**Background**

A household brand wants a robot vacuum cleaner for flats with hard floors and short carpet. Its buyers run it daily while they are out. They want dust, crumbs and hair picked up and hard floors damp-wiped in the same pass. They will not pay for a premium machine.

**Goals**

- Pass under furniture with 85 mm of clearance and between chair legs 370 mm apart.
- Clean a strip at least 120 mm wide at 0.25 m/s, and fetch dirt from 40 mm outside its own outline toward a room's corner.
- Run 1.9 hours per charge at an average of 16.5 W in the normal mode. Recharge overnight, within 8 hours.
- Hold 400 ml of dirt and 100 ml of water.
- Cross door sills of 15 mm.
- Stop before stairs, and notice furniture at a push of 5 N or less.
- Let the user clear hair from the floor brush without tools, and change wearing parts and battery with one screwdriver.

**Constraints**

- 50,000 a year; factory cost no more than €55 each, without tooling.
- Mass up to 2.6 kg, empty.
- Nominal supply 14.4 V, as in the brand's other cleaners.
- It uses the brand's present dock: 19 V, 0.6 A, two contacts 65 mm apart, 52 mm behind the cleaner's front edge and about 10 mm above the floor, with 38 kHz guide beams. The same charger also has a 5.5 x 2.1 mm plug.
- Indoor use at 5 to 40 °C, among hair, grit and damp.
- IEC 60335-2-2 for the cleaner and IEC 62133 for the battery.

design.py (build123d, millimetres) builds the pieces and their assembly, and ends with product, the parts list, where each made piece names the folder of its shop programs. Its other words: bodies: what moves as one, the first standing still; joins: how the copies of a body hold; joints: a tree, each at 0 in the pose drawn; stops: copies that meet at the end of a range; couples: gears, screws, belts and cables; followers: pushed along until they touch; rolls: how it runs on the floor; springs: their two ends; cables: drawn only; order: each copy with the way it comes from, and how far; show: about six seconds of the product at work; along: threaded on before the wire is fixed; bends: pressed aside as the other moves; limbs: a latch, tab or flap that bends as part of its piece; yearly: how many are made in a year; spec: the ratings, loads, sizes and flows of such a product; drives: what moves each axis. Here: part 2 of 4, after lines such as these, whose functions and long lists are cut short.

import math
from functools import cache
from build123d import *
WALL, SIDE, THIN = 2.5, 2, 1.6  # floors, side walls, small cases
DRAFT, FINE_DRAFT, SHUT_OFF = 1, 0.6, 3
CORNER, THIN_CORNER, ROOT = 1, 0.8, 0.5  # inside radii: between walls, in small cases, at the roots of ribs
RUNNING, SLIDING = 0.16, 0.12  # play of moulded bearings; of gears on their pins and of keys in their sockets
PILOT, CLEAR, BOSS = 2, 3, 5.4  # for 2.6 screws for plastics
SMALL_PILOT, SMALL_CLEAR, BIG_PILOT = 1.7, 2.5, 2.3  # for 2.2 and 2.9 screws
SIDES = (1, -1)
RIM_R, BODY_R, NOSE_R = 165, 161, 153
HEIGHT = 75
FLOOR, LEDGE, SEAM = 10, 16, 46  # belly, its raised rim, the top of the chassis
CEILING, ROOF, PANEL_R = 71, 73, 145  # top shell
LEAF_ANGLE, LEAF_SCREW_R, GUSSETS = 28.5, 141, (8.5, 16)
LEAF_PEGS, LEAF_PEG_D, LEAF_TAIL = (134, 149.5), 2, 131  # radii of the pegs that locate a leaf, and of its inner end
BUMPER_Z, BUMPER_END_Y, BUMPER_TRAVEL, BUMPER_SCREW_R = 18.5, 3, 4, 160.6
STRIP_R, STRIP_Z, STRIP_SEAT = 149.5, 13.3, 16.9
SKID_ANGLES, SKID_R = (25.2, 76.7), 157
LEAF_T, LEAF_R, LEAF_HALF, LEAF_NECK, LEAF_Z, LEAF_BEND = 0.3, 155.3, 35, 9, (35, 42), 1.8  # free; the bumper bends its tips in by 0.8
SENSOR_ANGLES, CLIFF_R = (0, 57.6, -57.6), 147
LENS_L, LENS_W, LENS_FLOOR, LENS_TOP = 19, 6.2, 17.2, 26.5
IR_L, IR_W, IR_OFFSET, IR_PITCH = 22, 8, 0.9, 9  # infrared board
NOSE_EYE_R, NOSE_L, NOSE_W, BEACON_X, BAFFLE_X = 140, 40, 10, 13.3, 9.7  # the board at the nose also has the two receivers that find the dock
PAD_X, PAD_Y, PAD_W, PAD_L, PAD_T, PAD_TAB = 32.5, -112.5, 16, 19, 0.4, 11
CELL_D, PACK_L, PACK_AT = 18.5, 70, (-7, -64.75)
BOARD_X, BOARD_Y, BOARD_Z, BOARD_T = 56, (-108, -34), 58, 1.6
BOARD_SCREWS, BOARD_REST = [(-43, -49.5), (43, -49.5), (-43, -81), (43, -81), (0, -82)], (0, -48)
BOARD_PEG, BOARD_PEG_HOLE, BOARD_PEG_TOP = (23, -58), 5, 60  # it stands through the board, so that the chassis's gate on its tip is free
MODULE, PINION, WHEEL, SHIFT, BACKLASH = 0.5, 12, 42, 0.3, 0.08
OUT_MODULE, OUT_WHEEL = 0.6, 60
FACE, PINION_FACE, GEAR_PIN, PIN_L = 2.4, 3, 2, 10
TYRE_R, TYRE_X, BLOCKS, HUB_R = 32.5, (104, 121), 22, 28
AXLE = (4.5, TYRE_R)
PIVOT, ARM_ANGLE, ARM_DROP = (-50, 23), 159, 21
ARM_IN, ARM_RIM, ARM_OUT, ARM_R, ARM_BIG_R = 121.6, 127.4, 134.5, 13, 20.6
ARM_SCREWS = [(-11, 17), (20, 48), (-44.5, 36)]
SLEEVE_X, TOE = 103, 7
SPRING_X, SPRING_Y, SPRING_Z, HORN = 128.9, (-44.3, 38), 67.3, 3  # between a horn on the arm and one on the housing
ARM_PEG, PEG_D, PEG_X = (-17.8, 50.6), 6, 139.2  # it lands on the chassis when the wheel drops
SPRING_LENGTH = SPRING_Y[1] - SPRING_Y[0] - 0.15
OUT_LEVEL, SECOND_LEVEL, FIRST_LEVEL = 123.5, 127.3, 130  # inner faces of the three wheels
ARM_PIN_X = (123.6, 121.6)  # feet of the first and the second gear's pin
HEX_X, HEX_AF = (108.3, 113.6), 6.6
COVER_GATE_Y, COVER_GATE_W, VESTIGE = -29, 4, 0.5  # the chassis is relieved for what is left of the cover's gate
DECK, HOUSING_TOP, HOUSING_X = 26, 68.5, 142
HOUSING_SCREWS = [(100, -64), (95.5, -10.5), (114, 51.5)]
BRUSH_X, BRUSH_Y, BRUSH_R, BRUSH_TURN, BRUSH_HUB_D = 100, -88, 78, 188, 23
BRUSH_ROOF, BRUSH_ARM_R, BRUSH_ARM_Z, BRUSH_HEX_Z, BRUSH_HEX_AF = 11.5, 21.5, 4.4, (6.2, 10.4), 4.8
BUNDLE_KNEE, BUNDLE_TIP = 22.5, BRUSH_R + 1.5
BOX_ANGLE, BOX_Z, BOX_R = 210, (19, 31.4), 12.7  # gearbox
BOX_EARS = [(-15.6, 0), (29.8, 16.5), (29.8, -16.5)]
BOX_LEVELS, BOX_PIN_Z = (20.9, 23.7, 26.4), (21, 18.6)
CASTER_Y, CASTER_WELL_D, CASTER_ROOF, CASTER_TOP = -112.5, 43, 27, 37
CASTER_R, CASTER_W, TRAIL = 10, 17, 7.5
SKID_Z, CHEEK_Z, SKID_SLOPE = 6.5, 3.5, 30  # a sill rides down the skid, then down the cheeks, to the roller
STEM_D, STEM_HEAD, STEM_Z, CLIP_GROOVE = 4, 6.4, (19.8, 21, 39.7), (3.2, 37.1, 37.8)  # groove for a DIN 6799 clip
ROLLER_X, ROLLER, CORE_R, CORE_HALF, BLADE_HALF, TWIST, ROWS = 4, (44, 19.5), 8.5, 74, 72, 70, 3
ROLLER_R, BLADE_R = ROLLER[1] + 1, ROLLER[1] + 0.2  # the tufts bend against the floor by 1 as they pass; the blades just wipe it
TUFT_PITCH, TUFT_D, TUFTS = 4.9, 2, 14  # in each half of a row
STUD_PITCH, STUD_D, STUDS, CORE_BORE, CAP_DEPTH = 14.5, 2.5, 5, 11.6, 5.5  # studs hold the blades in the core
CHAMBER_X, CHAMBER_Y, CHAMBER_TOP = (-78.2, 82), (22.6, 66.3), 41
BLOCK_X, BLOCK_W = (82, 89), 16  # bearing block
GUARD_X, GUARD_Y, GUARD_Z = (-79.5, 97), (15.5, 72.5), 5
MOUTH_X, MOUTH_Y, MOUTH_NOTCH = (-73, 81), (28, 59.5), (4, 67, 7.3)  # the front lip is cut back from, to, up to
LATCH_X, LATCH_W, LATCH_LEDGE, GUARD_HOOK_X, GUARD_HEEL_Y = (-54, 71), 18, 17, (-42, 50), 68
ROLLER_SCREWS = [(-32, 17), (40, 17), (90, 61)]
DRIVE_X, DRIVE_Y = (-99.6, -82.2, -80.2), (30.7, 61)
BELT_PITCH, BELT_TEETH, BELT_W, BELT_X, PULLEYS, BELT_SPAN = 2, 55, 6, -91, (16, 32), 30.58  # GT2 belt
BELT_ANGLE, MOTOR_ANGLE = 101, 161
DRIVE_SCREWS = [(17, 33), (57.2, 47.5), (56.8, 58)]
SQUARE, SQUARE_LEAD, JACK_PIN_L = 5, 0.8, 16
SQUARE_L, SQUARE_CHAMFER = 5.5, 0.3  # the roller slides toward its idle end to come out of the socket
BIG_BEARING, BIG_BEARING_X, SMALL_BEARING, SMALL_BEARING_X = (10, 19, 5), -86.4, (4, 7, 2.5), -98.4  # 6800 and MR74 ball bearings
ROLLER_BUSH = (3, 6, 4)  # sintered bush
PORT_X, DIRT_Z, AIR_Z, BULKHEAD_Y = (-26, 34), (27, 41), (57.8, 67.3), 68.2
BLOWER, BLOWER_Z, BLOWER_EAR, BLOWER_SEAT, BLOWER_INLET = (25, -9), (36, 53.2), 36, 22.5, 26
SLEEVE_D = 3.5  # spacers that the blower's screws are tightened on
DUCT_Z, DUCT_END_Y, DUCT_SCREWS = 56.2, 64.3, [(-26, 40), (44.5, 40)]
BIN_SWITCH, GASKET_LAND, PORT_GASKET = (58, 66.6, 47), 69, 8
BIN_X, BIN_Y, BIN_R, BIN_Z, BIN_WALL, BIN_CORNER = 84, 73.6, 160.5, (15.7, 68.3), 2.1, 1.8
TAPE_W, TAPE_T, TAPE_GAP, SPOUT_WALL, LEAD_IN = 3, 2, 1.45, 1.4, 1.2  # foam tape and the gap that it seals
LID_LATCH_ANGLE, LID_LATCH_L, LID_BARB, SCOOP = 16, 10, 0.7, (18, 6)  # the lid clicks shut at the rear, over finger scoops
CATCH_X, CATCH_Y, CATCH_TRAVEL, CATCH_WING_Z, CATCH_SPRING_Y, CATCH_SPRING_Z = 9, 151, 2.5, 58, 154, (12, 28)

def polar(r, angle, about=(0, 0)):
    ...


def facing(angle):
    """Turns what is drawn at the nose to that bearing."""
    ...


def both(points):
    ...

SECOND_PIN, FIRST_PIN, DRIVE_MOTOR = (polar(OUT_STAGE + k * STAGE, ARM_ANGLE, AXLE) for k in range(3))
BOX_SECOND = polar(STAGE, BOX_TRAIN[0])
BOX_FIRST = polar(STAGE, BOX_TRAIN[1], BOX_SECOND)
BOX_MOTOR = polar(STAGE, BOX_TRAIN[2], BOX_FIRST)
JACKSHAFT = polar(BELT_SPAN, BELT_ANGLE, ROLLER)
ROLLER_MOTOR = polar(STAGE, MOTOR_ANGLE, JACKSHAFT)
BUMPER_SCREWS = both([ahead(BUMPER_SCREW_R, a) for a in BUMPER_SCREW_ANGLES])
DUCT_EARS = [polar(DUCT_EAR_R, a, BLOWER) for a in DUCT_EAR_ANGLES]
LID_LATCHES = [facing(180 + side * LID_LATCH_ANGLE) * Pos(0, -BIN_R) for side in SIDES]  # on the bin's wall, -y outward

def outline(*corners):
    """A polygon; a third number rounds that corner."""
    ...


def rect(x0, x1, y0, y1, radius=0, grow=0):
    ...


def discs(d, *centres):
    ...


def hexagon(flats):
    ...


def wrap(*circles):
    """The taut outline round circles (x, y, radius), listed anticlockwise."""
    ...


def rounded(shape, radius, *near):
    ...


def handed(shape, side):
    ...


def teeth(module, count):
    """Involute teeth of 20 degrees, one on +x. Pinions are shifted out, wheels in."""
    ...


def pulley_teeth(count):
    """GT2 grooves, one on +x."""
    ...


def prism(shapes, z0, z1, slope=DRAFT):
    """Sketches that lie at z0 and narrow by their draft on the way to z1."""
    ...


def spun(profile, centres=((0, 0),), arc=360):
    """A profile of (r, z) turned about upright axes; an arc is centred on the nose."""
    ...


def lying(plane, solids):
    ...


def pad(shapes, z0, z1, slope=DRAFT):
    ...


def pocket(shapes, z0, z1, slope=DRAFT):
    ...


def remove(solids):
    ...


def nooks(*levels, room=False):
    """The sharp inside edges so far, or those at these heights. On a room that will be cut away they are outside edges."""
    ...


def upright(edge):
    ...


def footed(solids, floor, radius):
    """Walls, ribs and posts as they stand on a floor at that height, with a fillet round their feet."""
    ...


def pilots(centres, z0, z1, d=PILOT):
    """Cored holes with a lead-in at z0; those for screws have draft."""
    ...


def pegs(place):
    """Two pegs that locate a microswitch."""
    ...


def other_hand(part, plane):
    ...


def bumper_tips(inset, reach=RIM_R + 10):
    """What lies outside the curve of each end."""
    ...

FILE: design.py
def make_bumper_strip():
    under, riser = LEDGE - 0.3, NOSE_R - 0.45 + BUMPER_TRAVEL
    with BuildPart() as strip:
        add(spun([(STRIP_R, under), (STRIP_R + 0.2, STRIP_Z, 0.8), (STRIP_R + 3, STRIP_Z), (RIM_R - 0.3, STRIP_SEAT - 0.4, 1.5), (RIM_R, BUMPER_Z), (riser + 0.1, BUMPER_Z), (riser, under)], arc=200))
        for side in SIDES:
            pocket(handed(outline((STRIP_R - 3, -24), (NOSE_R + 0.5, -9), (NOSE_R + 5, BUMPER_END_Y, 5), (RIM_R + 2, BUMPER_END_Y), (RIM_R + 2, 40), (STRIP_R - 3, 40)), side), BUMPER_Z, STRIP_Z - 1, -DRAFT)
        pocket(bumper_tips(0), BUMPER_Z, STRIP_Z - 1, -DRAFT)
        for angle in (s * a for s in SIDES for a in SKID_ANGLES):  # skids, with two ramps at each end
            pad(facing(angle) * rect(-8.5, 8.5, -SKID_R - 4.8, -SKID_R + 4.8, 1), STRIP_Z - 0.6, under, -2)
            pad(facing(angle) * rect(-8.5, 8.5, -SKID_R - 4.8, -SKID_R - 1, 1), STRIP_Z - 0.6, STRIP_SEAT, -2)
            ramps = [s for r in (-2, 2) for s in prism(outline((-15, STRIP_Z + 1.6 + r / 4), (-8, STRIP_Z - 0.5), (8, STRIP_Z - 0.5), (15, STRIP_Z + 1.6 + r / 4)), SKID_R + r - 0.9, SKID_R + r + 0.9, 0)]
            add(lying(facing(angle) * Plane.XZ.location, ramps))
        slots = [rect(x - 1.1, x + 1.1, -BODY_R, -STRIP_R, 1) for x in (-8, 8)]
        pocket([rect(-12.6, 12.6, -158, -140, 1) + slots, *[facing(a) * rect(-14.3, 14.3, -159, -140, 1.5) for a in SENSOR_ANGLES[1:]]], BUMPER_Z, STRIP_Z - 1, -DRAFT)  # clear of the cliff sensors
        remove(spun([(0, STRIP_Z), (2.4, STRIP_Z), (2.3, STRIP_SEAT), (SMALL_CLEAR / 2, STRIP_SEAT), (SMALL_CLEAR / 2, BUMPER_Z), (0, BUMPER_Z)], BUMPER_SCREWS))
    return strip.part


def make_bumper_leaf():
    bend_y, bend_z = -LEAF_R + LEAF_BEND, SEAM - LEAF_BEND
    with BuildPart() as leaf:
        with BuildSketch(Plane.XY.offset(SEAM)):
            add(rect(-LEAF_NECK / 2, LEAF_NECK / 2, bend_y, -LEAF_TAIL))
            add([discs(CLEAR, (0, -LEAF_SCREW_R)), discs(LEAF_PEG_D, *[(0, -r) for r in LEAF_PEGS])], mode=Mode.SUBTRACT)
        extrude(amount=LEAF_T)
        with BuildSketch(Plane.YZ):
            with Locations((bend_y, bend_z)):
                Circle(LEAF_BEND + LEAF_T)
                Circle(LEAF_BEND, mode=Mode.SUBTRACT)
                Rectangle(5, 5, align=(Align.MAX, Align.MIN), mode=Mode.INTERSECT)
        extrude(amount=LEAF_NECK / 2, both=True)
        with BuildSketch(Plane.XZ.offset(LEAF_R)):
            add(rect(-LEAF_NECK / 2, LEAF_NECK / 2, LEAF_Z[0], bend_z))
            add(rect(-LEAF_HALF, LEAF_HALF, *LEAF_Z))
        extrude(amount=LEAF_T)
    return leaf.part


# ---------------------------------------------------------------- sensors, pads and boards
def charging_pad(folded):
    """Its two tabs go up through the floor, and are folded over it."""
    t, half, tail = PAD_T, PAD_L / 2, 3
    with BuildPart() as contact:
        with BuildSketch():
            RectangleRounded(PAD_W, PAD_L - 3 * t, 1.5)
            Rectangle(PAD_TAB, PAD_L - 2 * t)
        extrude(amount=t)
        if folded:
            tab = outline((half - t, 0), (half + t, 0, 2 * t), (half + t, WALL + 2 * t, 2 * t), (half - tail, WALL + 2 * t), (half - tail, WALL + t), (half, WALL + t, t), (half, t, t), (half - t, t))
        else:
            tab = outline((half - t, 0), (half + t, 0, 2 * t), (half + t, WALL + t + tail + 0.14), (half, WALL + t + tail + 0.14), (half, t, t), (half - t, t))
        add(lying(Plane.YZ, prism([tab, tab.mirror(Plane.YZ)], -PAD_TAB / 2, PAD_TAB / 2, 0)))
    return contact.part


def make_charging_pad():
    return charging_pad(True)


def make_cliff_lens():
    plan = rect(-LENS_L / 2, LENS_L / 2, -LENS_W / 2, LENS_W / 2, 0.8, -0.06)
    with BuildPart() as lens:
        pad(plan, LEDGE, LENS_TOP - 1, -FINE_DRAFT)
        pad(rect(-IR_L / 2, IR_L / 2, -LENS_W / 2 - 0.1, LENS_W / 2 + 0.1, 0.8), LENS_TOP, LENS_TOP - 1, 0)
        pocket(rect(1.1 - LENS_L / 2, LENS_L / 2 - 1.1, 1 - LENS_W / 2, LENS_W / 2 - 1, 0.6), LENS_TOP, LENS_FLOOR, FINE_DRAFT)
    return lens.part


def make_light_baffle():  # between emitter and receiver
    return sheet_cut(rect(1 - LENS_W / 2, LENS_W / 2 - 1, LENS_FLOOR, LENS_TOP), 1.5)


def make_infrared_board():
    return sheet_cut(rect(-IR_L / 2, IR_L / 2, -IR_W / 2, IR_W / 2), BOARD_T)


def make_nose_board():
    return sheet_cut(rect(-NOSE_L / 2, NOSE_L / 2, -NOSE_W / 2, NOSE_W / 2), BOARD_T)


def make_main_board():
    with BuildPart() as board:
        with BuildSketch():
            add(rect(-BOARD_X, BOARD_X, *BOARD_Y))
            with Locations(*BOARD_SCREWS):
                Circle(CLEAR / 2, mode=Mode.SUBTRACT)
            with Locations(BOARD_PEG):
                Circle(BOARD_PEG_HOLE / 2, mode=Mode.SUBTRACT)
        extrude(amount=BOARD_T)
    return board.part


def make_battery_foam():
    with BuildPart() as foam:
        with BuildSketch():
            RectangleRounded(PACK_L - 6, 32, 3)
        extrude(amount=2)
    return foam.part


# ---------------------------------------------------------------- gears
def bored(d, z0, z1):
    remove(spun([(0, z0), (d / 2 + 0.2, z0), (d / 2, z0 + 0.2), (d / 2, z1 - 0.2), (d / 2 + 0.2, z1), (0, z1)]))


def pin_seats(centres, feet, length=PIN_L):
    """Blind holes in a case or its lid; the pins are shut in between the two."""
    for centre, foot in zip(centres, feet):
        pocket(discs(GEAR_PIN + 0.04, centre), foot - 0.1, foot + length + 0.1, 0)


def pinion(shaft, length):
    with BuildPart() as gear:
        extrude(teeth(MODULE, PINION), length, dir=(0, 0, 1))
        bored(shaft - 0.03, 0, length)
    return gear.part


def make_motor_pinion():
    return pinion(2, 2.7)


def make_roller_pinion():
    return pinion(2.3, 5)


def cluster(module, face):
    with BuildPart() as gear:
        extrude(teeth(MODULE, WHEEL), FACE, dir=(0, 0, 1))
        extrude(teeth(module, PINION), face, dir=(0, 0, -1))
        bored(GEAR_PIN + SLIDING, -face, FACE)
    return gear.part


def make_cluster_gear():
    return cluster(MODULE, PINION_FACE)


def make_second_cluster():
    return cluster(OUT_MODULE, SECOND_LEVEL - ARM_IN - THIN - 0.1)


def make_output_gear():
    with BuildPart() as gear:
        pad(teeth(OUT_MODULE, OUT_WHEEL), OUT_LEVEL, SECOND_LEVEL - 0.3, 0)
        add(spun([(0, HEX_X[1]), (3.65, HEX_X[1]), (3.86, HEX_X[1] + 0.3), (3.88, HEX_X[1] + 2), (3.88, HEX_X[1] + 4.8), (3.93, OUT_LEVEL), (3.93, OUT_LEVEL + 2), (3.85, FIRST_LEVEL - 0.4), (0, FIRST_LEVEL - 0.4)]))  # runs in a bush of 8
        pad(hexagon(HEX_AF), HEX_X[1], HEX_X[0], FINE_DRAFT)
        remove(spun([(6, SECOND_LEVEL), (6.3, OUT_LEVEL + 2), (14.5, OUT_LEVEL + 2), (14.8, SECOND_LEVEL)]))
        pilots([(0, 0)], FIRST_LEVEL - 0.4, ARM_RIM - 1.4, 4 + RUNNING)
        pocket(discs(3.7), ARM_RIM - 1.4, HEX_X[0] + 9.4)
        pilots([(0, 0)], HEX_X[0], HEX_X[0] + 8)
        pocket(rect(2, 4.5, -1.1, 1.1), FIRST_LEVEL - 0.4, FIRST_LEVEL - 0.8, 10)  # sinks the gate under the thrust face
    return gear.part


# ---------------------------------------------------------------- wheel modules
def arm_plan(r, big=None):
    plan = wrap((*DRIVE_MOTOR, r), (*AXLE, r))
    return plan + discs(2 * big, AXLE) if big else plan


def motor_screws(centre, angle, pitch):
    return [polar(pitch / 2, angle + turn, centre) for turn in (90, -90)]


@cache
def make_left_gear_case():
    floor = ARM_IN + THIN
    with BuildPart() as case:
        pad(arm_plan(ARM_R, ARM_BIG_R) + discs(5.2, *ARM_SCREWS), ARM_IN, ARM_RIM, FINE_DRAFT)
        pad(wrap((*PIVOT, 4.2), (*DRIVE_MOTOR, ARM_R - 1)), ARM_IN, ARM_IN + 2.6, FINE_DRAFT)  # leg to the pivot
        pocket(arm_plan(ARM_R - THIN, ARM_BIG_R - THIN), floor, ARM_RIM, -FINE_DRAFT)
        fillet(nooks(floor), ROOT)
        pad(discs(7.6, PIVOT), ARM_IN, ARM_RIM, FINE_DRAFT)
        pad(discs(8, PIVOT) + rect(PIVOT[0] - 1.2, PIVOT[0] + 1.2, PIVOT[1] - TOE - 0.15, PIVOT[1]), ARM_IN, SLEEVE_X, FINE_DRAFT)  # its toe presses the drop switch in the last quarter of the drop
        pad(discs(15.4, AXLE), ARM_IN, HEX_X[1] + 0.3)
        fillet(nooks(ARM_IN).filter_by(lambda edge: edge.length > 40), ROOT)
        pad(discs(4.4, FIRST_PIN), FIRST_LEVEL - PINION_FACE - 0.1, floor, -DRAFT)
        remove(spun([(0, HEX_X[1]), (4.5, HEX_X[1]), (4.5, OUT_LEVEL - 8.15), (5.96, OUT_LEVEL - 8.15), (5.96, floor - 0.3), (6.3, floor), (0, floor)], [AXLE]))  # the bush is shut in between this shoulder and the gear
        pocket([discs(6.4, DRIVE_MOTOR), discs(2.8, *motor_screws(DRIVE_MOTOR, ARM_ANGLE, 17))], ARM_IN, floor, 0)
        pad(discs(5, SECOND_PIN), ARM_IN, ARM_IN - 1.3)
        pin_seats((FIRST_PIN, SECOND_PIN), ARM_PIN_X)
        pocket(discs(2.97, PIVOT), ARM_IN, ARM_RIM, 0)
        pocket(discs(3.6, PIVOT), SLEEVE_X, ARM_IN, FINE_DRAFT)
        pilots(ARM_SCREWS, ARM_RIM, ARM_IN, SMALL_PILOT)
    return case.part


@cache
def make_left_gear_lid():
    roof, seat = ARM_OUT - THIN, ARM_RIM + 4
    with BuildPart() as lid:
        pad(arm_plan(ARM_R, ARM_BIG_R) + discs(5.2, *ARM_SCREWS), ARM_RIM, ARM_RIM + THIN)
        pad(arm_plan(ARM_R - 0.1), ARM_RIM, ARM_OUT, FINE_DRAFT)
        chamfer(lid.edges().group_by(Axis.Z)[-1], 0.6)
        add(footed(prism(arm_plan(ARM_R - 0.1), ARM_RIM, seat, FINE_DRAFT), ARM_RIM + THIN, THIN_CORNER)[0] & prism(discs(2 * ARM_BIG_R - 1, AXLE), ARM_RIM, seat)[0])
        pad(discs(5, *ARM_SCREWS), ARM_RIM, seat)
        y, z = SPRING_Y[0], SPRING_Z
        pad(outline((y - 7.5, z - 12), (y + 5, z - 7), (y, z - 3.8), (y, z + 2.6, 0.8), (y - HORN - 1.1, z + 2.6, 0.5), (y - HORN - 1.1, z + 1.4), (y - HORN, z + 0.5), (y - HORN, z - 1)), ARM_RIM, ARM_RIM + HORN)  # horn for the spring's loop
        pocket(arm_plan(ARM_R - THIN), ARM_RIM, roof, FINE_DRAFT)
        fillet(nooks(roof), THIN_CORNER)
        pad(discs(4.4, SECOND_PIN), SECOND_LEVEL + FACE + 0.1, roof, -DRAFT)
        pad(discs(4.4, FIRST_PIN), FIRST_LEVEL + FACE + 0.1, roof, 0)
        add(spun([(0, ARM_RIM - 1), (1.7, ARM_RIM - 1), (2, ARM_RIM - 0.7), (2, FIRST_LEVEL - 0.25), (3, FIRST_LEVEL - 0.25), (3.1, roof), (0, roof)], [AXLE]))  # the output gear's outer bearing
        pocket(discs(2.6, AXLE), ARM_OUT, FIRST_LEVEL + 1)
        pad(discs(PEG_D, ARM_PEG), ARM_OUT, PEG_X, FINE_DRAFT)
        pocket(discs(2.6, ARM_PEG), PEG_X, ARM_OUT + 0.5)
        pin_seats((FIRST_PIN, SECOND_PIN), ARM_PIN_X)
        pocket(discs(SMALL_CLEAR, *ARM_SCREWS), ARM_RIM, ARM_OUT, 0)
        pocket(discs(4.8, *ARM_SCREWS), seat, ARM_OUT, -DRAFT)
    return lid.part


def make_right_gear_case():
    return other_hand(make_left_gear_case(), Plane.XY)


def make_right_gear_lid():
    return other_hand(make_left_gear_lid(), Plane.XY)


def rim_plan(grow=0):
    """The hub's rim with the six keys that drive the tyre."""
    return discs(2 * (HUB_R + grow)) + [Rot(0, 0, a) * rect(HUB_R - 1, HUB_R + 0.9, -1.2, 1.2, grow=grow) for a in range(0, 360, 60)]


def make_wheel_hub():
    face, flange = TYRE_X[0], TYRE_X[0] + 1.3
    with BuildPart() as hub:
        pad(discs(2 * HUB_R + 3.4), face, flange, 0)
        pad(rim_plan(), flange, TYRE_X[1], FINE_DRAFT)
        pocket(discs(2 * HUB_R - 4.2), face + 1.8, TYRE_X[1], -FINE_DRAFT)
        pad(discs(11), face + 1, HEX_X[1], FINE_DRAFT)
        fillet(nooks(face + 1.8), CORNER)
        with PolarLocations(0, 6, 30):
            pad(rect(4.5, HUB_R - 1.5, -0.65, 0.65), face + 1, HEX_X[1] - 1.5, FINE_DRAFT)
        pocket(hexagon(HEX_AF + SLIDING), HEX_X[1], HEX_X[0], FINE_DRAFT)
        remove(spun([(0, face), (3.6, face), (3.4, HEX_X[0] - 1.8), (CLEAR / 2, HEX_X[0] - 1.8), (CLEAR / 2, HEX_X[0]), (0, HEX_X[0])]))
    return hub.part


def make_tyre():
    inner = TYRE_X[0] + 1.3
    middle, pitch, edges = (inner + TYRE_X[1]) / 2, 360 / BLOCKS, []
    for at in (k * pitch for k in range(BLOCKS)):
        root, top, low = 0.24 * pitch, 0.19 * pitch, TYRE_R - 1.7
        edges += [Edge.make_line(polar(low, at - root), polar(TYRE_R, at - top)), Edge.make_three_point_arc(*[polar(TYRE_R, at + f * top) for f in (-1, 0, 1)]),
                  Edge.make_line(polar(TYRE_R, at + top), polar(low, at + root)), Edge.make_three_point_arc(polar(low, at + root), polar(low, at + pitch / 2), polar(low, at + pitch - root))]
    with BuildPart() as tyre:
        pad(Face(Wire(edges)), middle, TYRE_X[1], FINE_DRAFT)
        pad(Rot(0, 0, pitch / 2) * Face(Wire(edges)), middle, inner, FINE_DRAFT)
        pocket(rim_plan(), inner, TYRE_X[1], FINE_DRAFT)  # moulded over the hub
    return tyre.part


def lead_notch():
    return prism(rect(50, 85, -52, -26), DECK - 1, 56, 3)


def under_beak():
    """The room under the beak of the housing's horn, where the spring's loop lies."""
    return prism(rect(SPRING_X - HORN / 2 - 0.2, SPRING_X + HORN / 2 + 0.2, SPRING_Y[1] + HORN - 0.1, SPRING_Y[1] + HORN + 1.5), HOUSING_TOP - 1.8, SPRING_Z + 1, 0)


@cache
def make_left_wheel_housing():
    def plan(t):
        return outline((79.5 + t, -59 + t, 4 - t), (137.5 - 0.7 * t, -59 + t, 5 - t), (HOUSING_X - t, -46), (HOUSING_X - t, 46.4 - t, 3.2 - t), (100.8 + t, 46.4 - t, 3.2 - t), (100.8 + t, -16 - t, 1.2 + t), (79.5 + t, -16 - t, 4 - t))
    roof = HOUSING_TOP - 1.8
    with BuildPart() as housing:
        pad(plan(0), DECK, HOUSING_TOP, FINE_DRAFT)
        chamfer(housing.edges().group_by(Axis.Z)[-1], 0.8)
        pad([wrap((x, y, 3.6), (x + dx, y + dy, 4.5)) for (x, y), (dx, dy) in zip(HOUSING_SCREWS, ((0, 6), (0, -6.5), (0, -6)))], DECK, DECK + SIDE)
        pocket(plan(1.8), DECK, roof, FINE_DRAFT)
        fillet(nooks(roof), THIN_CORNER)
        stop, post = AXLE[1] + ARM_BIG_R + 0.02, SPRING_Y[1]
        with BuildPart():  # a beam from wall to wall is the arm's upper stop
            pad(rect(ARM_IN + 0.9, ARM_IN + 2.6, -58, 45.3), stop, roof + 0.5, -DRAFT)
            remove(lying(Plane.YZ, prism(outline((-70, stop - 1), (AXLE[0] - 5, stop - 1), (AXLE[0] - 5, stop), (-36, roof - 2.7), (-70, roof - 2.7)), ARM_IN, ARM_RIM, 0)))
        fillet(nooks(roof), ROOT)
        pad(rect(ARM_IN + 2, SPRING_X + 6.5, post, post + HORN), roof - 4, roof + 0.5, 0)
        pocket(rect(SPRING_X - 3.9, SPRING_X + 5.5, SPRING_Y[0] - 6.7, post + HORN + 2.4, 1), roof, HOUSING_TOP, 0)  # the spring lies in this slot
        pad(rect(SPRING_X - HORN / 2, SPRING_X + HORN / 2, post, post + HORN + 1.1), roof, SPRING_Z + 2.6)  # horn
        remove(under_beak())
        remove(lead_notch())
        pocket(discs(CLEAR, *HOUSING_SCREWS), DECK, DECK + SIDE, 0)
    return housing.part


def make_right_wheel_housing():
    return other_hand(make_left_wheel_housing(), Plane.YZ)


def coil(outer, wire, length):
    with BuildPart() as spring:
        with BuildSketch():
            Circle(outer / 2)
            Circle(outer / 2 - wire, mode=Mode.SUBTRACT)
        extrude(amount=length)
    return spring.part


def make_suspension_spring():  # 7.2 N at the wheel as it runs, 4.7 at full drop; its loops lie over the horns, and are left out
    return coil(6.5, 0.6, SPRING_LENGTH)


# ---------------------------------------------------------------- caster
def make_caster_bowl():
    top, slot, roof = CASTER_ROOF - 3, CASTER_W / 2 + 0.5, STEM_Z[1]
    with BuildPart() as bowl:
        add(spun([(0, 6.5), (18.8, 6.5, 12), (19.3, top), (0, top)]))
        add(spun([(0, 6.8), (6.4, 6.8, 3.5), (6.6, 19), (0, 19)], both([(slot + 0.7, TRAIL)])))  # bosses of the axle
        with BuildPart():  # cheeks, ramped at both ends
            pad([rect(s * slot, s * (slot + 2.4), -13, TRAIL + 5.5, 1) for s in SIDES], CHEEK_Z, 14, -FINE_DRAFT)
            toe = (-2, CHEEK_Z)
            ramps = [outline(toe, polar(9.5, 180 - SKID_SLOPE, toe), (-13.5, 13), (-15, 13), (-15, 0), (toe[0], 0)), outline((TRAIL + 2, 0), (TRAIL + 2, CHEEK_Z), (TRAIL + 6, CHEEK_Z + 4), (TRAIL + 6, 0))]
            remove(lying(Plane.YZ, prism(ramps, -20, 20, 0)))
        with BuildPart(mode=Mode.SUBTRACT):
            add(spun([(0, 8.3), (17, 8.3, 10.2), (17.5, top), (0, top)]))
            pocket(rect(-slot - 2.3, slot + 2.3, -5.4, 30), 6, top)
            pocket(rect(-20, 20, TRAIL - 3.7, 30), 6, CASTER_R + 4)
            fillet(nooks(room=True).filter_by(lambda edge: edge.center().Z < top - 0.1), THIN_CORNER)
        pad(discs(8.4), top - 1, CASTER_ROOF, 2)
        with BuildPart(mode=Mode.SUBTRACT):  # the roller's slot
            pad(rect(-slot - 0.1, slot + 0.1, -3.9, 45, 1.2), CHEEK_Z - 0.5, roof, FINE_DRAFT)
            fillet(nooks(roof, room=True), THIN_CORNER)
        fillet(nooks(top), THIN_CORNER)
        pocket([rect(s * (slot + 2.55), s * (slot + 5.1), TRAIL - 2.6, TRAIL + 2.6) for s in SIDES], CHEEK_Z, CASTER_R + 2.4, FINE_DRAFT)  # notches at the axle's ends
        pilots([(0, 0)], roof, CASTER_ROOF, STEM_D - 0.04)
        remove(lying(Plane.YZ, prism(discs(1.97, (TRAIL, CASTER_R)), -20, 20, 0)))
    return bowl.part


def make_caster_roller():
    half = CASTER_W / 2
    with BuildPart() as roller:
        with BuildSketch(Plane.XZ):
            with BuildLine():
                ThreePointArc((CASTER_R - 1.8, -half), (CASTER_R, 0), (CASTER_R - 1.8, half))
                Polyline((CASTER_R - 1.8, half), (6.6, half), (6.4, 1), (2.8, 1), (2.6, half + 0.2), (1.19, half + 0.2), (1.1, 0), (1.19, -half - 0.2), (2.6, -half - 0.2), (2.8, -1), (6.4, -1), (6.6, -half), (CASTER_R - 1.8, -half))
            make_face()
        revolve(axis=Axis.Z)
    return roller.part


def make_caster_stem():
    r, (low, seat, top), (groove_d, groove_low, groove_high) = STEM_D / 2, STEM_Z, CLIP_GROOVE
    with BuildPart() as stem:
        add(spun([(0, low), (STEM_HEAD / 2, low, 0.3), (STEM_HEAD / 2, seat), (r, seat), (r, top - 0.4), (r - 0.4, top), (0, top)]))
        pocket(discs(STEM_D + 1) - discs(groove_d), groove_low, groove_high, 0)
    return stem.part


# ---------------------------------------------------------------- side brushes
def box_plan(r):
    return wrap((0, 0, r), (*BOX_SECOND, r), (*BOX_MOTOR, r), (*BOX_FIRST, r))


def box_flange():
    return box_plan(BOX_R) + [wrap((x, y, 2.9), (x + (6 if x < 0 else -3), y * 0.65, 4.5)) for x, y in BOX_EARS]

def make_brush_gear_case():
    floor, rim = BOX_Z[0] + THIN, BOX_Z[1]
    with BuildPart() as case:
        pad(box_plan(BOX_R - 0.05), rim, BOX_Z[0])
        pad(box_flange(), rim, rim - THIN)
        pocket(box_plan(BOX_R - 1.4), rim, floor)
        fillet(nooks(floor), ROOT)
        pad(discs(8.9), BOX_Z[0], BRUSH_ROOF + 0.3)  # snout, located in the chassis
        pad(discs(4.4, BOX_FIRST), BOX_LEVELS[2] - PINION_FACE - 0.1, floor, -DRAFT)
        pad(discs(8.4), floor, BOX_LEVELS[0] - 0.1, 0)
        remove(spun([(0, BRUSH_ROOF), (2.9, BRUSH_ROOF), (2.9, BRUSH_ROOF + 3.2), (3.1, BOX_LEVELS[0]), (0, BOX_LEVELS[0])]))  # the output gear's lower bearing
        pad(discs(4.8, BOX_SECOND), BOX_Z[0], BOX_Z[0] - 1.6)
        pin_seats((BOX_FIRST, BOX_SECOND), BOX_PIN_Z)
        pocket(discs(CLEAR, *BOX_EARS), BOX_Z[0], rim, 0)
    return case.part


def make_brush_gear_lid():
    rim = BOX_Z[1]
    with BuildPart() as lid:
        pad(box_flange(), rim, rim + THIN, 0)
        pad(discs(4.4, BOX_SECOND), BOX_LEVELS[1] + FACE + 0.1, rim, -DRAFT)
        pad(discs(4.4, BOX_FIRST), BOX_LEVELS[2] + FACE + 0.1, rim, -DRAFT)
        pad(discs(7), rim - 1.8, rim, -DRAFT)
        pad(discs(7), rim + THIN, rim + THIN + 1, 10)
        pilots([(0, 0)], rim - 1.8, rim + 1.1, 4.2)  # blind: it takes the brush's upward thrust, with 0.1 of play
        pin_seats((BOX_FIRST, BOX_SECOND), BOX_PIN_Z)
        pocket([discs(CLEAR, *BOX_EARS), discs(6.1, BOX_MOTOR), discs(2.3, *motor_screws(BOX_MOTOR, 0, 17))], BOX_Z[0], rim + THIN, 0)
    return lid.part


def make_brush_gear():
    low, top = BOX_LEVELS[0], BOX_Z[1] + 1
    with BuildPart() as gear:
        pad(teeth(MODULE, WHEEL), low, low + FACE - 0.2, 0)
        add(spun([(0, BRUSH_HEX_Z[1]), (2.5, BRUSH_HEX_Z[1]), (2.8, BRUSH_HEX_Z[1] + 0.3), (2.8, BRUSH_ROOF + 3.2), (2.9, low + 1), (2.12, low + 1), (2, BOX_Z[1] - 2.2), (2, top - 0.3), (1.7, top), (0, top)]))
        pad(hexagon(BRUSH_HEX_AF), BRUSH_HEX_Z[1], BRUSH_HEX_Z[0], FINE_DRAFT)
        pocket(discs(2), top, BRUSH_ROOF + 5, FINE_DRAFT)
        pilots([(0, 0)], BRUSH_HEX_Z[0], BRUSH_HEX_Z[0] + 7, SMALL_PILOT)
        pocket(rect(0, BRUSH_HEX_AF, -1, 1), BRUSH_HEX_Z[0], BRUSH_HEX_Z[0] + 2 * VESTIGE, 10)  # sinks the gate under the face that the hub bears on
    return gear.part


def make_brush_hub():
    r, top, tip = BRUSH_HUB_D / 2, BRUSH_HEX_Z[1], BRUSH_ARM_R
    with BuildPart() as hub:
        add(spun([(0, 2), (r - 0.1, 2, 2.3), (r, BRUSH_ARM_Z), (r - 0.2, top), (r - 1.6, top), (r - 1.8, 3.8, 1.5), (5.2, 3.8), (5, top), (0, top)]))
        with PolarLocations(0, 3):
            pad(rect(r - 1.4, tip, -3.3, 3.3, 0.6), BRUSH_ARM_Z, BRUSH_ARM_Z + 2.2, 3)
            pad(rect(r - 1.4, tip, -3.3, 3.3, 0.6), BRUSH_ARM_Z, BRUSH_ARM_Z - 1, 3)
            pad(rect(tip - 4, tip - 0.4, -3.1, 3.1), BRUSH_ARM_Z - 1, BRUSH_ARM_Z - 1.6, 30)  # band at the arm's end
            add(make_side_bristles(), mode=Mode.SUBTRACT)  # the arms are moulded round the bundles
        pocket(hexagon(BRUSH_HEX_AF + SLIDING), top, BRUSH_HEX_Z[0], FINE_DRAFT)
        remove(spun([(0, 2), (4, 2), (3.4, BRUSH_HEX_Z[0] - THIN), (SMALL_CLEAR / 2, BRUSH_HEX_Z[0] - THIN), (SMALL_CLEAR / 2, BRUSH_HEX_Z[0]), (0, BRUSH_HEX_Z[0])]))
        with PolarLocations(0, 8):
            pad(rect(2.6, 4.3, -0.45, 0.45), BRUSH_HEX_Z[0] - THIN, 2.3, 3)  # star round the screw
    return hub.part


@cache
def make_side_bristles():
    root, knee, tip = BRUSH_HUB_D / 2 + 0.5, BUNDLE_KNEE, BUNDLE_TIP
    with BuildPart() as bundle:
        add(lying(Plane.XZ, prism(outline((root, BRUSH_ARM_Z), (knee, BRUSH_ARM_Z), (tip, 0), (tip, 0.9), (knee, BRUSH_ARM_Z + 1.1), (root, BRUSH_ARM_Z + 1.1)), -4, 4, 0)))
        add(prism(outline((root, -2.25), (knee, -2.25), (tip, -3.1), (tip, 3.1), (knee, 2.25), (root, 2.25)), 0, FLOOR, 0), mode=Mode.INTERSECT)
        pocket([outline((tip - 9, 0.9 * y), (tip + 1, y - 0.2), (tip + 1, y + 0.2)) for y in (-1.6, 0, 1.6)], 0, FLOOR, 0)  # the filaments part at the tip
    return bundle.part


def washer(outer, bore, thick):
    return coil(outer, (outer - bore) / 2, thick)


def make_felt_washer():
    return washer(13, 5.8, 1)


# ---------------------------------------------------------------- main roller, drawn along x about its middle
def keyed(d, grow=0):
    """The core's bore, with two flats."""
    return discs(d + 2 * grow) & rect(-d, d, 1 - d / 2 - grow, d / 2 - 1 + grow)


def core_bores():
    """From each end: the socket of a cap, then a bore that tapers to the middle."""
    return [lying(Plane.YZ, prism(keyed(2 * CORE_R - 3.2), s * CORE_HALF, s * (CORE_HALF - CAP_DEPTH - 0.2), FINE_DRAFT) + prism(discs(CORE_BORE), s * CORE_HALF, s, FINE_DRAFT)) for s in SIDES]


def on_row(x, row):
    """A place on the roller's axis whose z points out through that row; blades have the whole numbers."""
    return Plane((x, 0, 0), x_dir=(1, 0, 0), z_dir=(0, *polar(1, row * 360 / ROWS + TWIST * (abs(x) / BLADE_HALF - 0.5))))


def tuft_places():
    return [on_row(s * (k + 0.7) * TUFT_PITCH, row + 0.5) for row in range(ROWS) for k in range(TUFTS) for s in SIDES]


def stud_places(rows=ROWS):
    return [on_row(s * (k + 0.4) * STUD_PITCH, row) for row in range(rows) for k in range(STUDS) for s in SIDES]


def roller_core(drilled):
    with BuildPart() as core:
        Cylinder(CORE_R, 2 * CORE_HALF, rotation=(0, 90, 0))
        remove([bore for end in core_bores() for bore in end])
        if drilled:
            remove([place * hole for places, d in ((tuft_places(), TUFT_D), (stud_places(), STUD_D)) for hole in prism(discs(d), 4, CORE_R + 1, 0) for place in places])
    return core.part


def make_roller_core():
    return roller_core(True)


def chevron(section, half=BLADE_HALF):
    """A section in (y, z) that winds from the middle to both ends."""
    start = (Plane.YZ * Rot(0, 0, -TWIST / 2) * section).face()
    wing = Solid.extrude_linear_with_rotation(start, (0, 0, 0), (half, 0, 0), TWIST * half / BLADE_HALF)
    return [wing, wing.mirror(Plane.YZ)]


def foot(width):
    return (discs(2 * CORE_R + 2.4) - discs(2 * CORE_R + 0.06)) & rect(0, ROLLER_R, -width / 2, width / 2)


def make_roller_blade():
    with BuildPart() as blade:
        add(chevron(foot(4) + rect(CORE_R + 0.6, BLADE_R, -0.6, 0.6)))
        remove(lying(Plane.YZ, prism(discs(3 * ROLLER_R) - discs(2 * CORE_R + 6), -1.7, 1.7, 0)))  # clear of the guard's bridge
        for place in stud_places(1):  # their heads snap through the core's wall
            neck, head = STUD_D / 2 - 0.03, CORE_BORE / 2 - (CORE_HALF - abs(place.origin.X)) * math.tan(math.radians(FINE_DRAFT)) - 0.35
            add(lying(place, spun([(0, head - 1.8), (neck - 0.3, head - 1.8), (neck + 0.45, head - 0.2), (neck + 0.45, head), (neck, head + 0.2), (neck, CORE_R + 0.5), (0, CORE_R + 0.5)])))
    return blade.part


def make_roller_bristles():  # one tuft; the staple that sets it in its hole is left out
    root, r = CORE_BORE / 2 + 0.1, TUFT_D / 2 + 0.04
    with BuildPart() as tuft:
        add(spun([(0, root), (r, root), (r, CORE_R + 0.1), (r + 0.3, ROLLER_R - 0.05), (0, ROLLER_R - 0.05)]))
    return tuft.part


def cap_plug():
    pad(keyed(2 * CORE_R - 3.2, 0.04), 0, -CAP_DEPTH, FINE_DRAFT)
    pad(discs(15.4), 0, 2.9, 0)


def make_roller_drive_cap():
    neck = ROLLER_X - CORE_HALF - CHAMBER_X[0]
    tip = neck + SQUARE_L
    with BuildPart() as cap:
        cap_plug()
        pad(discs(8.4), 2.9, neck, 2)
        pad(rect(-SQUARE / 2, SQUARE / 2, -SQUARE / 2, SQUARE / 2, 0.5), neck, tip)
        chamfer(cap.edges().group_by(Axis.Z)[-1], SQUARE_CHAMFER)  # lead-in
        remove(spun([(0, -CAP_DEPTH), (4.4, -CAP_DEPTH), (4.2, 1), (2.3, 1), (2.2, neck - 1.8), (1, neck - 1.8), (0.9, tip - 1.5), (0, tip - 1.5)]))
    return cap.part


def make_roller_idle_cap():
    with BuildPart() as cap:
        cap_plug()
        remove(spun([(2.9, -CAP_DEPTH), (4.6, -CAP_DEPTH), (4.4, 1), (3, 1)]))
        pad(discs(5.8), -CAP_DEPTH, -8)
        pad(discs(5.7), 2.9, BLOCK_X[0] - ROLLER_X - CORE_HALF - 0.2, 0)
        pilots([(0, 0)], BLOCK_X[0] - ROLLER_X - CORE_HALF - 0.2, -5.6, 2.92)  # blind, so that the pin is shut in
    return cap.part


def make_bearing_block():
    length, half = BLOCK_X[1] - BLOCK_X[0], BLOCK_W / 2
    with BuildPart() as block:
        pad(rect(-half, half, -half, half, 2), length, 0, FINE_DRAFT)
        pocket(rect(-half, half, -half, half, 2, -THIN) - discs(ROLLER_BUSH[1] + 3.2), 0, length - THIN)
        pilots([(0, 0)], 0, ROLLER_BUSH[2], ROLLER_BUSH[1] - 0.06)
        pocket(discs(ROLLER_BUSH[0] + 0.8), ROLLER_BUSH[2], length, 0)
    return block.part


def chamber(grow):
    """The roller's room seen from the side, or the wall round it."""
    return outline((CHAMBER_Y[0] - grow, ROLLER[1]), (CHAMBER_Y[1] + 0.95 * grow, ROLLER[1]), (CHAMBER_Y[1] - 0.4 + 1.15 * grow, CHAMBER_TOP + grow, 14 + grow), (CHAMBER_Y[0] + 0.6 - grow, CHAMBER_TOP + grow, 18 + grow))


def gasket_plan(grow=0):
    return rect(PORT_X[0] - 6.5, PORT_X[1] + 6.5, DIRT_Z[0] - 5.5, CEILING - 0.6, 2, grow)


def housing_windows(reach=GASKET_LAND + 1):
    """Dirt inlet, air return, and the notches for the guard's hooks."""
    windows = [rect(*PORT_X, *DIRT_Z, 3), rect(*PORT_X, *AIR_Z, 1.5), *[rect(x - 5.5, x + 5.5, ROLLER[1] - 1, ROLLER[1] + 3.5) for x in GUARD_HOOK_X]]
    return lying(Plane.XZ, prism(windows, -CHAMBER_Y[1] + 1.4, -reach, 0))


def make_roller_housing():
    rim, y = ROLLER[1], ROLLER[0]
    with BuildPart() as housing:
        add(lying(Plane.YZ, prism(chamber(SIDE), DRIVE_X[2], CHAMBER_X[1] + 3, 0)))
        add(prism(rect(-99, CHAMBER_X[1] + SIDE, 0, 99), rim, 50), mode=Mode.INTERSECT)
        pad(rect(BLOCK_X[0], GUARD_X[1] + 0.3, y - BLOCK_W / 2 - 2.3, y + BLOCK_W / 2 + 2.3, 1.5), rim, rim + BLOCK_W / 2 + SIDE)
        fillet(nooks(), CORNER)
        pad(rect(PORT_X[0] - SIDE, PORT_X[1] + SIDE, y + 3, BULKHEAD_Y - 0.5), rim, DIRT_Z[1] + 2.5)  # throat
        pad(rect(PORT_X[0] - 7, PORT_X[1] + 7, CHAMBER_Y[1] - 0.4, BULKHEAD_Y + 2), rim, CEILING - 0.6, FINE_DRAFT)  # bulkhead
        fillet(nooks(DIRT_Z[1] + 2.5), CORNER)
        lobes = [outline((13.5, rim), (30, rim), (30, 37), (13.8, 37, 3)), outline((50, rim), (64, rim), (61, 62, 3), (52, 62, 3))]
        add([lobe & prism(rect(-99, DRIVE_X[2] + 2.6, 0, 99), rim, 70, FINE_DRAFT)[0] for lobe in lying(Plane.YZ, prism(lobes, DRIVE_X[2], DRIVE_X[2] + 3, 0))])  # they carry the drive
        pad([wrap((x, v, 3.4), (x, v + (8 if v < y else -8), 4.4)) for x, v in ROLLER_SCREWS], rim, rim + WALL)
        pad(discs(BOSS, *DUCT_SCREWS), DUCT_Z, CHAMBER_TOP - 2, -FINE_DRAFT)
        pad(rect(BIN_SWITCH[0] - 5.2, BIN_SWITCH[0] + 5.2, BIN_SWITCH[1] - 1.2, BULKHEAD_Y + 2), BIN_SWITCH[2], rim + 3, -FINE_DRAFT)
        add(pegs(Pos(*BIN_SWITCH)))
        pocket(rect(-99, 99, BULKHEAD_Y, 99), 0, HEIGHT, 0)
        add(lying(Plane.XZ, prism(gasket_plan(-0.3), -BULKHEAD_Y, -GASKET_LAND, 5)))
        with BuildPart(mode=Mode.SUBTRACT):
            add(lying(Plane.YZ, prism(chamber(0), CHAMBER_X[0] - 1, CHAMBER_X[1] + 1, 0)))
            add(prism(rect(*CHAMBER_X, 0, 99), rim, 50), mode=Mode.INTERSECT)
            fillet(nooks(room=True).filter_by(lambda edge: edge.center().Z > rim + 1), CORNER)
        pocket(rect(*PORT_X, y + 5, CHAMBER_Y[1] - 0.05, 1), rim, DIRT_Z[1] + 0.5, FINE_DRAFT)
        with BuildPart(mode=Mode.SUBTRACT):  # seat of the bearing block
            pad(rect(BLOCK_X[0] - 4, GUARD_X[1] - 1.7, y - BLOCK_W / 2 - 0.25, y + BLOCK_W / 2 + 0.25), rim, rim + BLOCK_W / 2 + 0.15)
            fillet(nooks(room=True).filter_by(lambda edge: edge.center().Z > rim + 1), CORNER)
        pocket(rect(CHAMBER_X[1] - 1, ROLLER_X + CORE_HALF + SQUARE_L + 0.2, y - CORE_R - 0.4, y + CORE_R + 0.4), rim, rim + CORE_R + 0.2)  # room for the core's end as the roller comes out
        remove(housing_windows())
        remove(lying(Plane.YZ, prism(outline((y - 6, rim - 1), (y + 6, rim - 1), (y + 5.5, rim + 5.5, 5), (y - 5.5, rim + 5.5, 5)), DRIVE_X[2], CHAMBER_X[0] + 1, 0)))
        remove(lying(Plane.YZ, prism(discs(CLEAR, *DRIVE_SCREWS), DRIVE_X[2], DRIVE_X[2] + 3, 0)))
        pocket(discs(CLEAR, *ROLLER_SCREWS), rim, rim + WALL, 0)
        pilots(DUCT_SCREWS, DUCT_Z, DUCT_Z - 9)
    return housing.part


def latch_profile(inside):
    if inside:
        return outline((14.8, FLOOR - 1), (18.6, FLOOR - 1), (18.3, 22, 1.5), (15.1, 22, 1.5))
    return outline((13.4, FLOOR + 1), (20, FLOOR + 1), (19.7, 23.4, 2.9), (13.7, 23.4, 2.9))


def latch_width(x):
    """A latch narrows toward its bend, since the mould's halves meet on its sides."""
    return prism(rect(x - 7.1, x + 7.1, 0, 30), FLOOR, 30, SHUT_OFF)[0]


def lip_notches():
    """The guard's front lip lets crumbs in on both sides of the bridge."""
    inner, outer, top = MOUTH_NOTCH
    notches = [outline(*[(ROLLER_X + s * x, z) for x, z in ((inner - 1.5, GUARD_Z - 1), (outer + 1.5, GUARD_Z - 1), (outer - 1.5, top), (inner + 1.5, top))]) for s in SIDES]
    return lying(Plane.XZ, prism(notches, -MOUTH_Y[0] - 0.5, 8 - MOUTH_Y[0], 0))


def make_roller_guard():
    top, y = FLOOR + WALL, ROLLER[0]
    tub = lambda low, z0, high, z1: Solid.make_loft([(Pos(0, 0, z) * rect(*r)).wire() for r, z in ((low, z0), (high, z1))], True)
    with BuildPart() as guard:
        pad(rect(*GUARD_X, *GUARD_Y, 1.5), top, FLOOR)
        add(tub((MOUTH_X[0] - 2.4, MOUTH_X[1] + 3, MOUTH_Y[0] - 2, MOUTH_Y[1] + 4.5), GUARD_Z, (MOUTH_X[0] - 3.5, MOUTH_X[1] + 4, MOUTH_Y[0] - 4.8, MOUTH_Y[1] + 7), FLOOR + 0.5))
        fillet(nooks(FLOOR), CORNER)
        add(tub((MOUTH_X[1], GUARD_X[1] - 0.6, y - 10, y + 14), GUARD_Z + 1.5, (MOUTH_X[1], GUARD_X[1] - 0.3, y - 13, GUARD_Y[1] - 0.6), FLOOR + 0.5))
        remove(tub((MOUTH_X[0] - 0.5, MOUTH_X[1] + 1, MOUTH_Y[0] - 0.4, MOUTH_Y[1] + 2.8), GUARD_Z + THIN, (MOUTH_X[0] - 1.5, MOUTH_X[1] + 1.8, MOUTH_Y[0] - 2.7, MOUTH_Y[1] + 4.7), top))
        remove(tub((BLOCK_X[0] + 4.4, GUARD_X[1] - 2.8, y - 9.1, y + 13), GUARD_Z + 3.3, (BLOCK_X[0] + 4, GUARD_X[1] - 2.4, y - 9.5, GUARD_Y[1] - 2.5), top))
        pocket([rect(MOUTH_X[0], ROLLER_X - 1, *MOUTH_Y, 0.8), rect(ROLLER_X + 1, MOUTH_X[1], *MOUTH_Y, 0.8)], GUARD_Z, GUARD_Z + THIN, 0)  # the mouth and its bridge
        remove([room for x in ((MOUTH_X[0], ROLLER_X - 1), (ROLLER_X + 1, MOUTH_X[1])) for room in lying(Plane.YZ, prism(discs(2 * ROLLER_R + 1, ROLLER), *x, 0))])  # the roller's sweep
        remove(lip_notches())
        pocket(discs(1.2, (MOUTH_X[0] - 1, MOUTH_Y[1] + 3.3), (MOUTH_X[1] + 1.6, MOUTH_Y[1] + 3.3)), GUARD_Z, GUARD_Z + 0.7, 0)
        pocket(rect(BLOCK_X[0] - 0.5, BLOCK_X[1] + 0.3, y - BLOCK_W / 2 - 0.4, y + BLOCK_W / 2 + 0.4), ROLLER[1] - BLOCK_W / 2 - 0.15, top, 0)  # seat of the bearing block
        pad(rect(BLOCK_X[1] + 0.3, BLOCK_X[1] + 2, y - 6, y + 6), GUARD_Z + 3, ROLLER[1] - 2, FINE_DRAFT)
        for x in LATCH_X:
            pocket(rect(x - LATCH_W / 2 + 0.5, x + LATCH_W / 2 - 0.5, GUARD_Y[0] - 1, 18.55), FLOOR, top, 0)
            spring = lying(Plane.YZ, prism(latch_profile(False) - latch_profile(True), x - 8, x + 8, 0))[0] & latch_width(x)
            add(spring)
            pad(rect(x - 6.9, x + 6.9, 9, 14, 0.8) - rect(x - 3.6, x + 3.6, 11.6, 13.5), top, FLOOR + 1, 0)  # finger tab
            add(lying(Plane.YZ, prism(outline((12.8, LATCH_LEDGE + 0.6), (14, LATCH_LEDGE + 0.4), (14, LATCH_LEDGE + 4.2), (12.6, LATCH_LEDGE + 1.1), (12.6, LATCH_LEDGE + 0.8)), x - 3, x + 3, 0)))
        for x in GUARD_HOOK_X:  # hooks, over two small skids
            pad(rect(x - 4.5, x + 4.5, CHAMBER_Y[1] - 1.9, CHAMBER_Y[1] - 0.3), top - 0.5, ROLLER[1] + 2.6, FINE_DRAFT)
            add(lying(Plane.YZ, prism(outline((CHAMBER_Y[1] - 1, ROLLER[1] + 0.2), (CHAMBER_Y[1] + 0.6, ROLLER[1] + 0.2), (CHAMBER_Y[1] + 0.6, ROLLER[1] + 0.7), (CHAMBER_Y[1] - 1, ROLLER[1] + 2.5)), x - 4, x + 4, 0)))
            out = math.copysign(7.5, x)
            pad(outline((x + out, 69), (x + out, 71.2), (x - out, 71.6), (x - out, 70.7)), FLOOR + 0.2, FLOOR - 0.7, 0)
    return guard.part


def make_scraper():
    """A lip behind the roller, which reaches down to 0.5 over the floor."""
    half = (MOUTH_X[1] - MOUTH_X[0]) / 2
    with BuildPart() as scraper:
        with BuildSketch(Plane.XY.offset(GUARD_Z)):
            add(rect(-half, half, -2, 2))
        with BuildSketch(Plane.XY.offset(0.5)):
            add(rect(0.2 - half, half - 0.2, -1.9, -1.1))
        loft()
    return scraper.part


# ---------------------------------------------------------------- roller drive: (y, z) in the sketch, x along the pull
def drive_plan(t=0):
    front, back = DRIVE_Y
    lower = outline((front + t, 13 + t / 2, 4), (front + 6.5 + t / 2, GUARD_Z + 0.6 + t, 4), (back - 2.5 - t, GUARD_Z + 0.6 + t, 3.5 - t), (back - t, 12), (back - t, 50), (front + t, 50))
    return lower + wrap((*ROLLER_MOTOR, 14.6 - t), (*DRIVE_SCREWS[0], 3.6 - t), (back - 5, 36, 5 - t), (*DRIVE_SCREWS[2], 4.2 - t))


def make_roller_drive_case():
    outer, rim, _ = DRIVE_X
    floor = outer + 1.7
    with BuildPart() as case:
        pad(drive_plan(), rim, outer)
        pocket(drive_plan(THIN), rim, floor)
        pad(discs(BOSS, *DRIVE_SCREWS), rim, floor, -DRAFT)
        pad([discs(5, JACKSHAFT), discs(SMALL_BEARING[1] + 3.6, ROLLER)], BELT_X - BELT_W / 2 - 1.9, floor, -DRAFT)
        fillet(nooks().filter_by(upright), ROOT)
        fillet(nooks(floor), THIN_CORNER)
        pad(discs(5, JACKSHAFT), BELT_X - BELT_W / 2 - 0.7, BELT_X - BELT_W / 2 - 1.9, 0)
        pilots([ROLLER], SMALL_BEARING_X + SMALL_BEARING[2], SMALL_BEARING_X, SMALL_BEARING[1] - 0.04)
        pocket(discs(SMALL_BEARING[1] - 1.4, ROLLER), SMALL_BEARING_X, SMALL_BEARING_X - 0.2, 0)  # clear of the inner ring
        pin_seats([JACKSHAFT], [outer + 2], JACK_PIN_L)
        pilots(DRIVE_SCREWS, rim, floor)
    return case.part


def make_roller_drive_lid():
    _, rim, face = DRIVE_X
    with BuildPart() as lid:
        pad(drive_plan(), rim, face, 0)
        pad(discs(5, JACKSHAFT), rim, rim - 1.2, 0)
        pin_seats([JACKSHAFT], [DRIVE_X[0] + 2], JACK_PIN_L)
        bore, outside, width = BIG_BEARING
        pad(discs(outside + 3.2, ROLLER), BIG_BEARING_X, rim, -DRAFT)
        pilots([ROLLER], BIG_BEARING_X, BIG_BEARING_X + width, outside - 0.04)
        pocket(discs(outside - 3, ROLLER), BIG_BEARING_X + width, BIG_BEARING_X + width + 0.2, 0)  # clear of the inner ring; the lip beyond keeps hair off the seal
        pocket([discs(bore + 0.6, ROLLER), discs(10.1, ROLLER_MOTOR), discs(2.8, *motor_screws(ROLLER_MOTOR, MOTOR_ANGLE, 16)), discs(CLEAR, *DRIVE_SCREWS)], rim - 2, face, 0)
    return lid.part


def make_gear_pulley():
    step, end = BELT_X + BELT_W / 2 + 0.6, BELT_X - BELT_W / 2 - 0.6
    with BuildPart() as gear:
        pad(teeth(MODULE, WHEEL), step, DRIVE_X[1] - 1.35, 0)
        pad(pulley_teeth(PULLEYS[0]), step, end, 0)
        bored(GEAR_PIN + SLIDING, end, DRIVE_X[1] - 1.35)
    return gear.part


def make_roller_pulley():
    step, end, mouth = BELT_X + BELT_W / 2 + 0.6, BELT_X - BELT_W / 2 - 0.6, CHAMBER_X[0] - 0.3
    with BuildPart() as pulley:
        pad(pulley_teeth(PULLEYS[1]), end, step, 0)
        small, big, shoulder = SMALL_BEARING[0] / 2 + 0.01, BIG_BEARING[0] / 2 + 0.01, SMALL_BEARING_X + SMALL_BEARING[2] + 0.1
        add(spun([(0, end - 3.6), (small - 0.3, end - 3.6), (small, end - 3.3), (small, shoulder), (2.45, shoulder), (2.45, end - 0.9), (11, end - 0.9), (11, end), (0, end)]))  # journal and flange
        pocket(discs(15.4), step, end + 0.8, 2)
        add(spun([(0, end), (5.9, end), (5.8, BIG_BEARING_X), (big, BIG_BEARING_X), (big, DRIVE_X[1] + 0.8), (big - 0.1, mouth - 0.3), (big - 0.4, mouth), (0, mouth)]))
        pocket(rect(-SQUARE / 2, SQUARE / 2, -SQUARE / 2, SQUARE / 2, 0.4, SLIDING + SQUARE_LEAD), mouth, mouth - SQUARE_LEAD - 0.1, 45)  # lead-in
        pocket(rect(-SQUARE / 2, SQUARE / 2, -SQUARE / 2, SQUARE / 2, 0.4, SLIDING), mouth, end + 1.2, FINE_DRAFT)
    return pulley.part


def belt_point(s, out):
    """s along the pitch line from the small pulley's top, the large pulley being on +x."""
    r1, r2 = (n * BELT_PITCH / (2 * math.pi) for n in PULLEYS)
    a = math.asin((r1 - r2) / BELT_SPAN)
    run = BELT_SPAN * math.cos(a)
    if s < run:
        return (r1 + out) * math.sin(a) + s * math.cos(a), (r1 + out) * math.cos(a) - s * math.sin(a)
    if (s := s - run) < r2 * (math.pi - 2 * a):
        return polar(r2 + out, 90 - math.degrees(a + s / r2), (BELT_SPAN, 0))
    if (s := s - r2 * (math.pi - 2 * a)) < run:
        return BELT_SPAN + (r2 + out) * math.sin(a) - s * math.cos(a), -(r2 + out) * math.cos(a) - s * math.sin(a)
    return polar(r1 + out, math.degrees(a - (s - run) / r1) - 90)


def make_toothed_belt():
    r1, r2 = (n * BELT_PITCH / (2 * math.pi) + 0.38 for n in PULLEYS)
    tooth = [(-0.66, -0.25), (-0.46, -0.72), (-0.2, -0.96), (0.2, -0.96), (0.46, -0.72), (0.66, -0.25)]
    with BuildPart() as belt:
        with BuildSketch():
            add(wrap((0, 0, r1), (BELT_SPAN, 0, r2)))
            Polygon(*[belt_point((k + 0.5) * BELT_PITCH + u, out) for k in range(BELT_TEETH) for u, out in tooth], align=None, mode=Mode.SUBTRACT)
        extrude(amount=BELT_W / 2, both=True)
    return belt.part


# ---------------------------------------------------------------- air path
def duct_plan(t):
    return wrap((*BLOWER, 20 - t), (PORT_X[1] - 1, DUCT_END_Y + 8, 2.8 - t), (PORT_X[0] - 1, DUCT_END_Y + 8, 2.8 - t))


def make_suction_duct():
    with BuildPart() as duct:
        pad(wrap((*DUCT_SCREWS[0], 3.4), (*DUCT_SCREWS[1], 3.4)), DUCT_Z, AIR_Z[0], 0)
        for ear in DUCT_EARS:  # ribbed along both edges
            pad(wrap((*ear, 4.4), (*BLOWER, 12)), DUCT_Z, DUCT_Z + 4.2, DRAFT)
            pocket(wrap((*ear, 3.1), (*BLOWER, 10.7)) - duct_plan(0.3), AIR_Z[0], DUCT_Z + 4.2, 0)
        pad(duct_plan(0), DUCT_Z, AIR_Z[1], FINE_DRAFT)
        with BuildPart(mode=Mode.SUBTRACT):
            pad(duct_plan(1.8), AIR_Z[0], AIR_Z[1], -FINE_DRAFT)
            fillet(nooks(AIR_Z[0], room=True), THIN_CORNER)
        pocket(rect(-99, 99, DUCT_END_Y, 99), DUCT_Z, HEIGHT, -FINE_DRAFT)
        pocket([discs(BLOWER_INLET, BLOWER), discs(CLEAR, *DUCT_SCREWS, *DUCT_EARS)], DUCT_Z, AIR_Z[0], 0)
    return duct.part


def make_duct_lid():
    with BuildPart() as lid:
        pad(duct_plan(0.1), AIR_Z[1], AIR_Z[1] + THIN, 0)
        pad((duct_plan(1.75) - duct_plan(2.75)) & rect(-99, 99, -99, DUCT_END_Y - 6), AIR_Z[1], AIR_Z[1] - 1.2, 0)  # it locates the lid for welding
        pocket(rect(-99, 99, DUCT_END_Y - 0.1, 99), DUCT_Z, HEIGHT, 0)
    return lid.part


def sheet_cut(plan, thick):
    with BuildPart() as piece:
        extrude(plan, thick, dir=(0, 0, 1))
    return piece.part


def make_port_gasket():
    return sheet_cut(gasket_plan() - [rect(*PORT_X, *DIRT_Z, 3), rect(*PORT_X, AIR_Z[0], AIR_Z[1] - 1.5, 1.5)], PORT_GASKET)


def make_duct_gasket():
    return sheet_cut(rect(*PORT_X, *AIR_Z, 1, 3) - rect(*PORT_X, *AIR_Z, 1), 3)


def make_blower_gasket():
    return washer(BLOWER_INLET + 12, BLOWER_INLET, 4.5)


def make_blower_pad():
    return washer(9.6, SLEEVE_D, 2)  # squeezed to 1.5


# ---------------------------------------------------------------- rear module
def bin_plan(half, t=0):
    return rounded(rect(-half + t, half - t, BIN_Y + t, 200) & discs(2 * (BIN_R - t)), max(4.5 - t, 0.6), *both([(half, BIN_Y), (half, 138)]))


def catch_channel(grow=0):
    return rect(-CATCH_X - grow, CATCH_X + grow, CATCH_Y - grow, 200)


def bin_mouth(t):
    """The inside of the bin's rim, drawn in by t."""
    return rounded(bin_plan(BIN_X, BIN_WALL + t) - rect(-CATCH_X - 4, CATCH_X + 4, CATCH_Y - BIN_WALL, 200, grow=t), max(BIN_CORNER - t, 1.2), *both([(CATCH_X + 4, BIN_R)]))


def bin_windows():
    """The dirt inlet, and the notch that the lid's spout fills."""
    spout = rect(PORT_X[0] - SPOUT_WALL, PORT_X[1] + SPOUT_WALL, AIR_Z[0] - THIN, HEIGHT + 25, grow=0.2)
    return lying(Plane.XZ, prism([rect(*PORT_X, *DIRT_Z, 3), spout], -BIN_Y - BIN_WALL - 1.1, -BIN_Y + 40, 0))


def scoops(grow):
    return [place * rect(-SCOOP[0] / 2, SCOOP[0] / 2, -6, SCOOP[1], 3, grow) for place in LID_LATCHES]
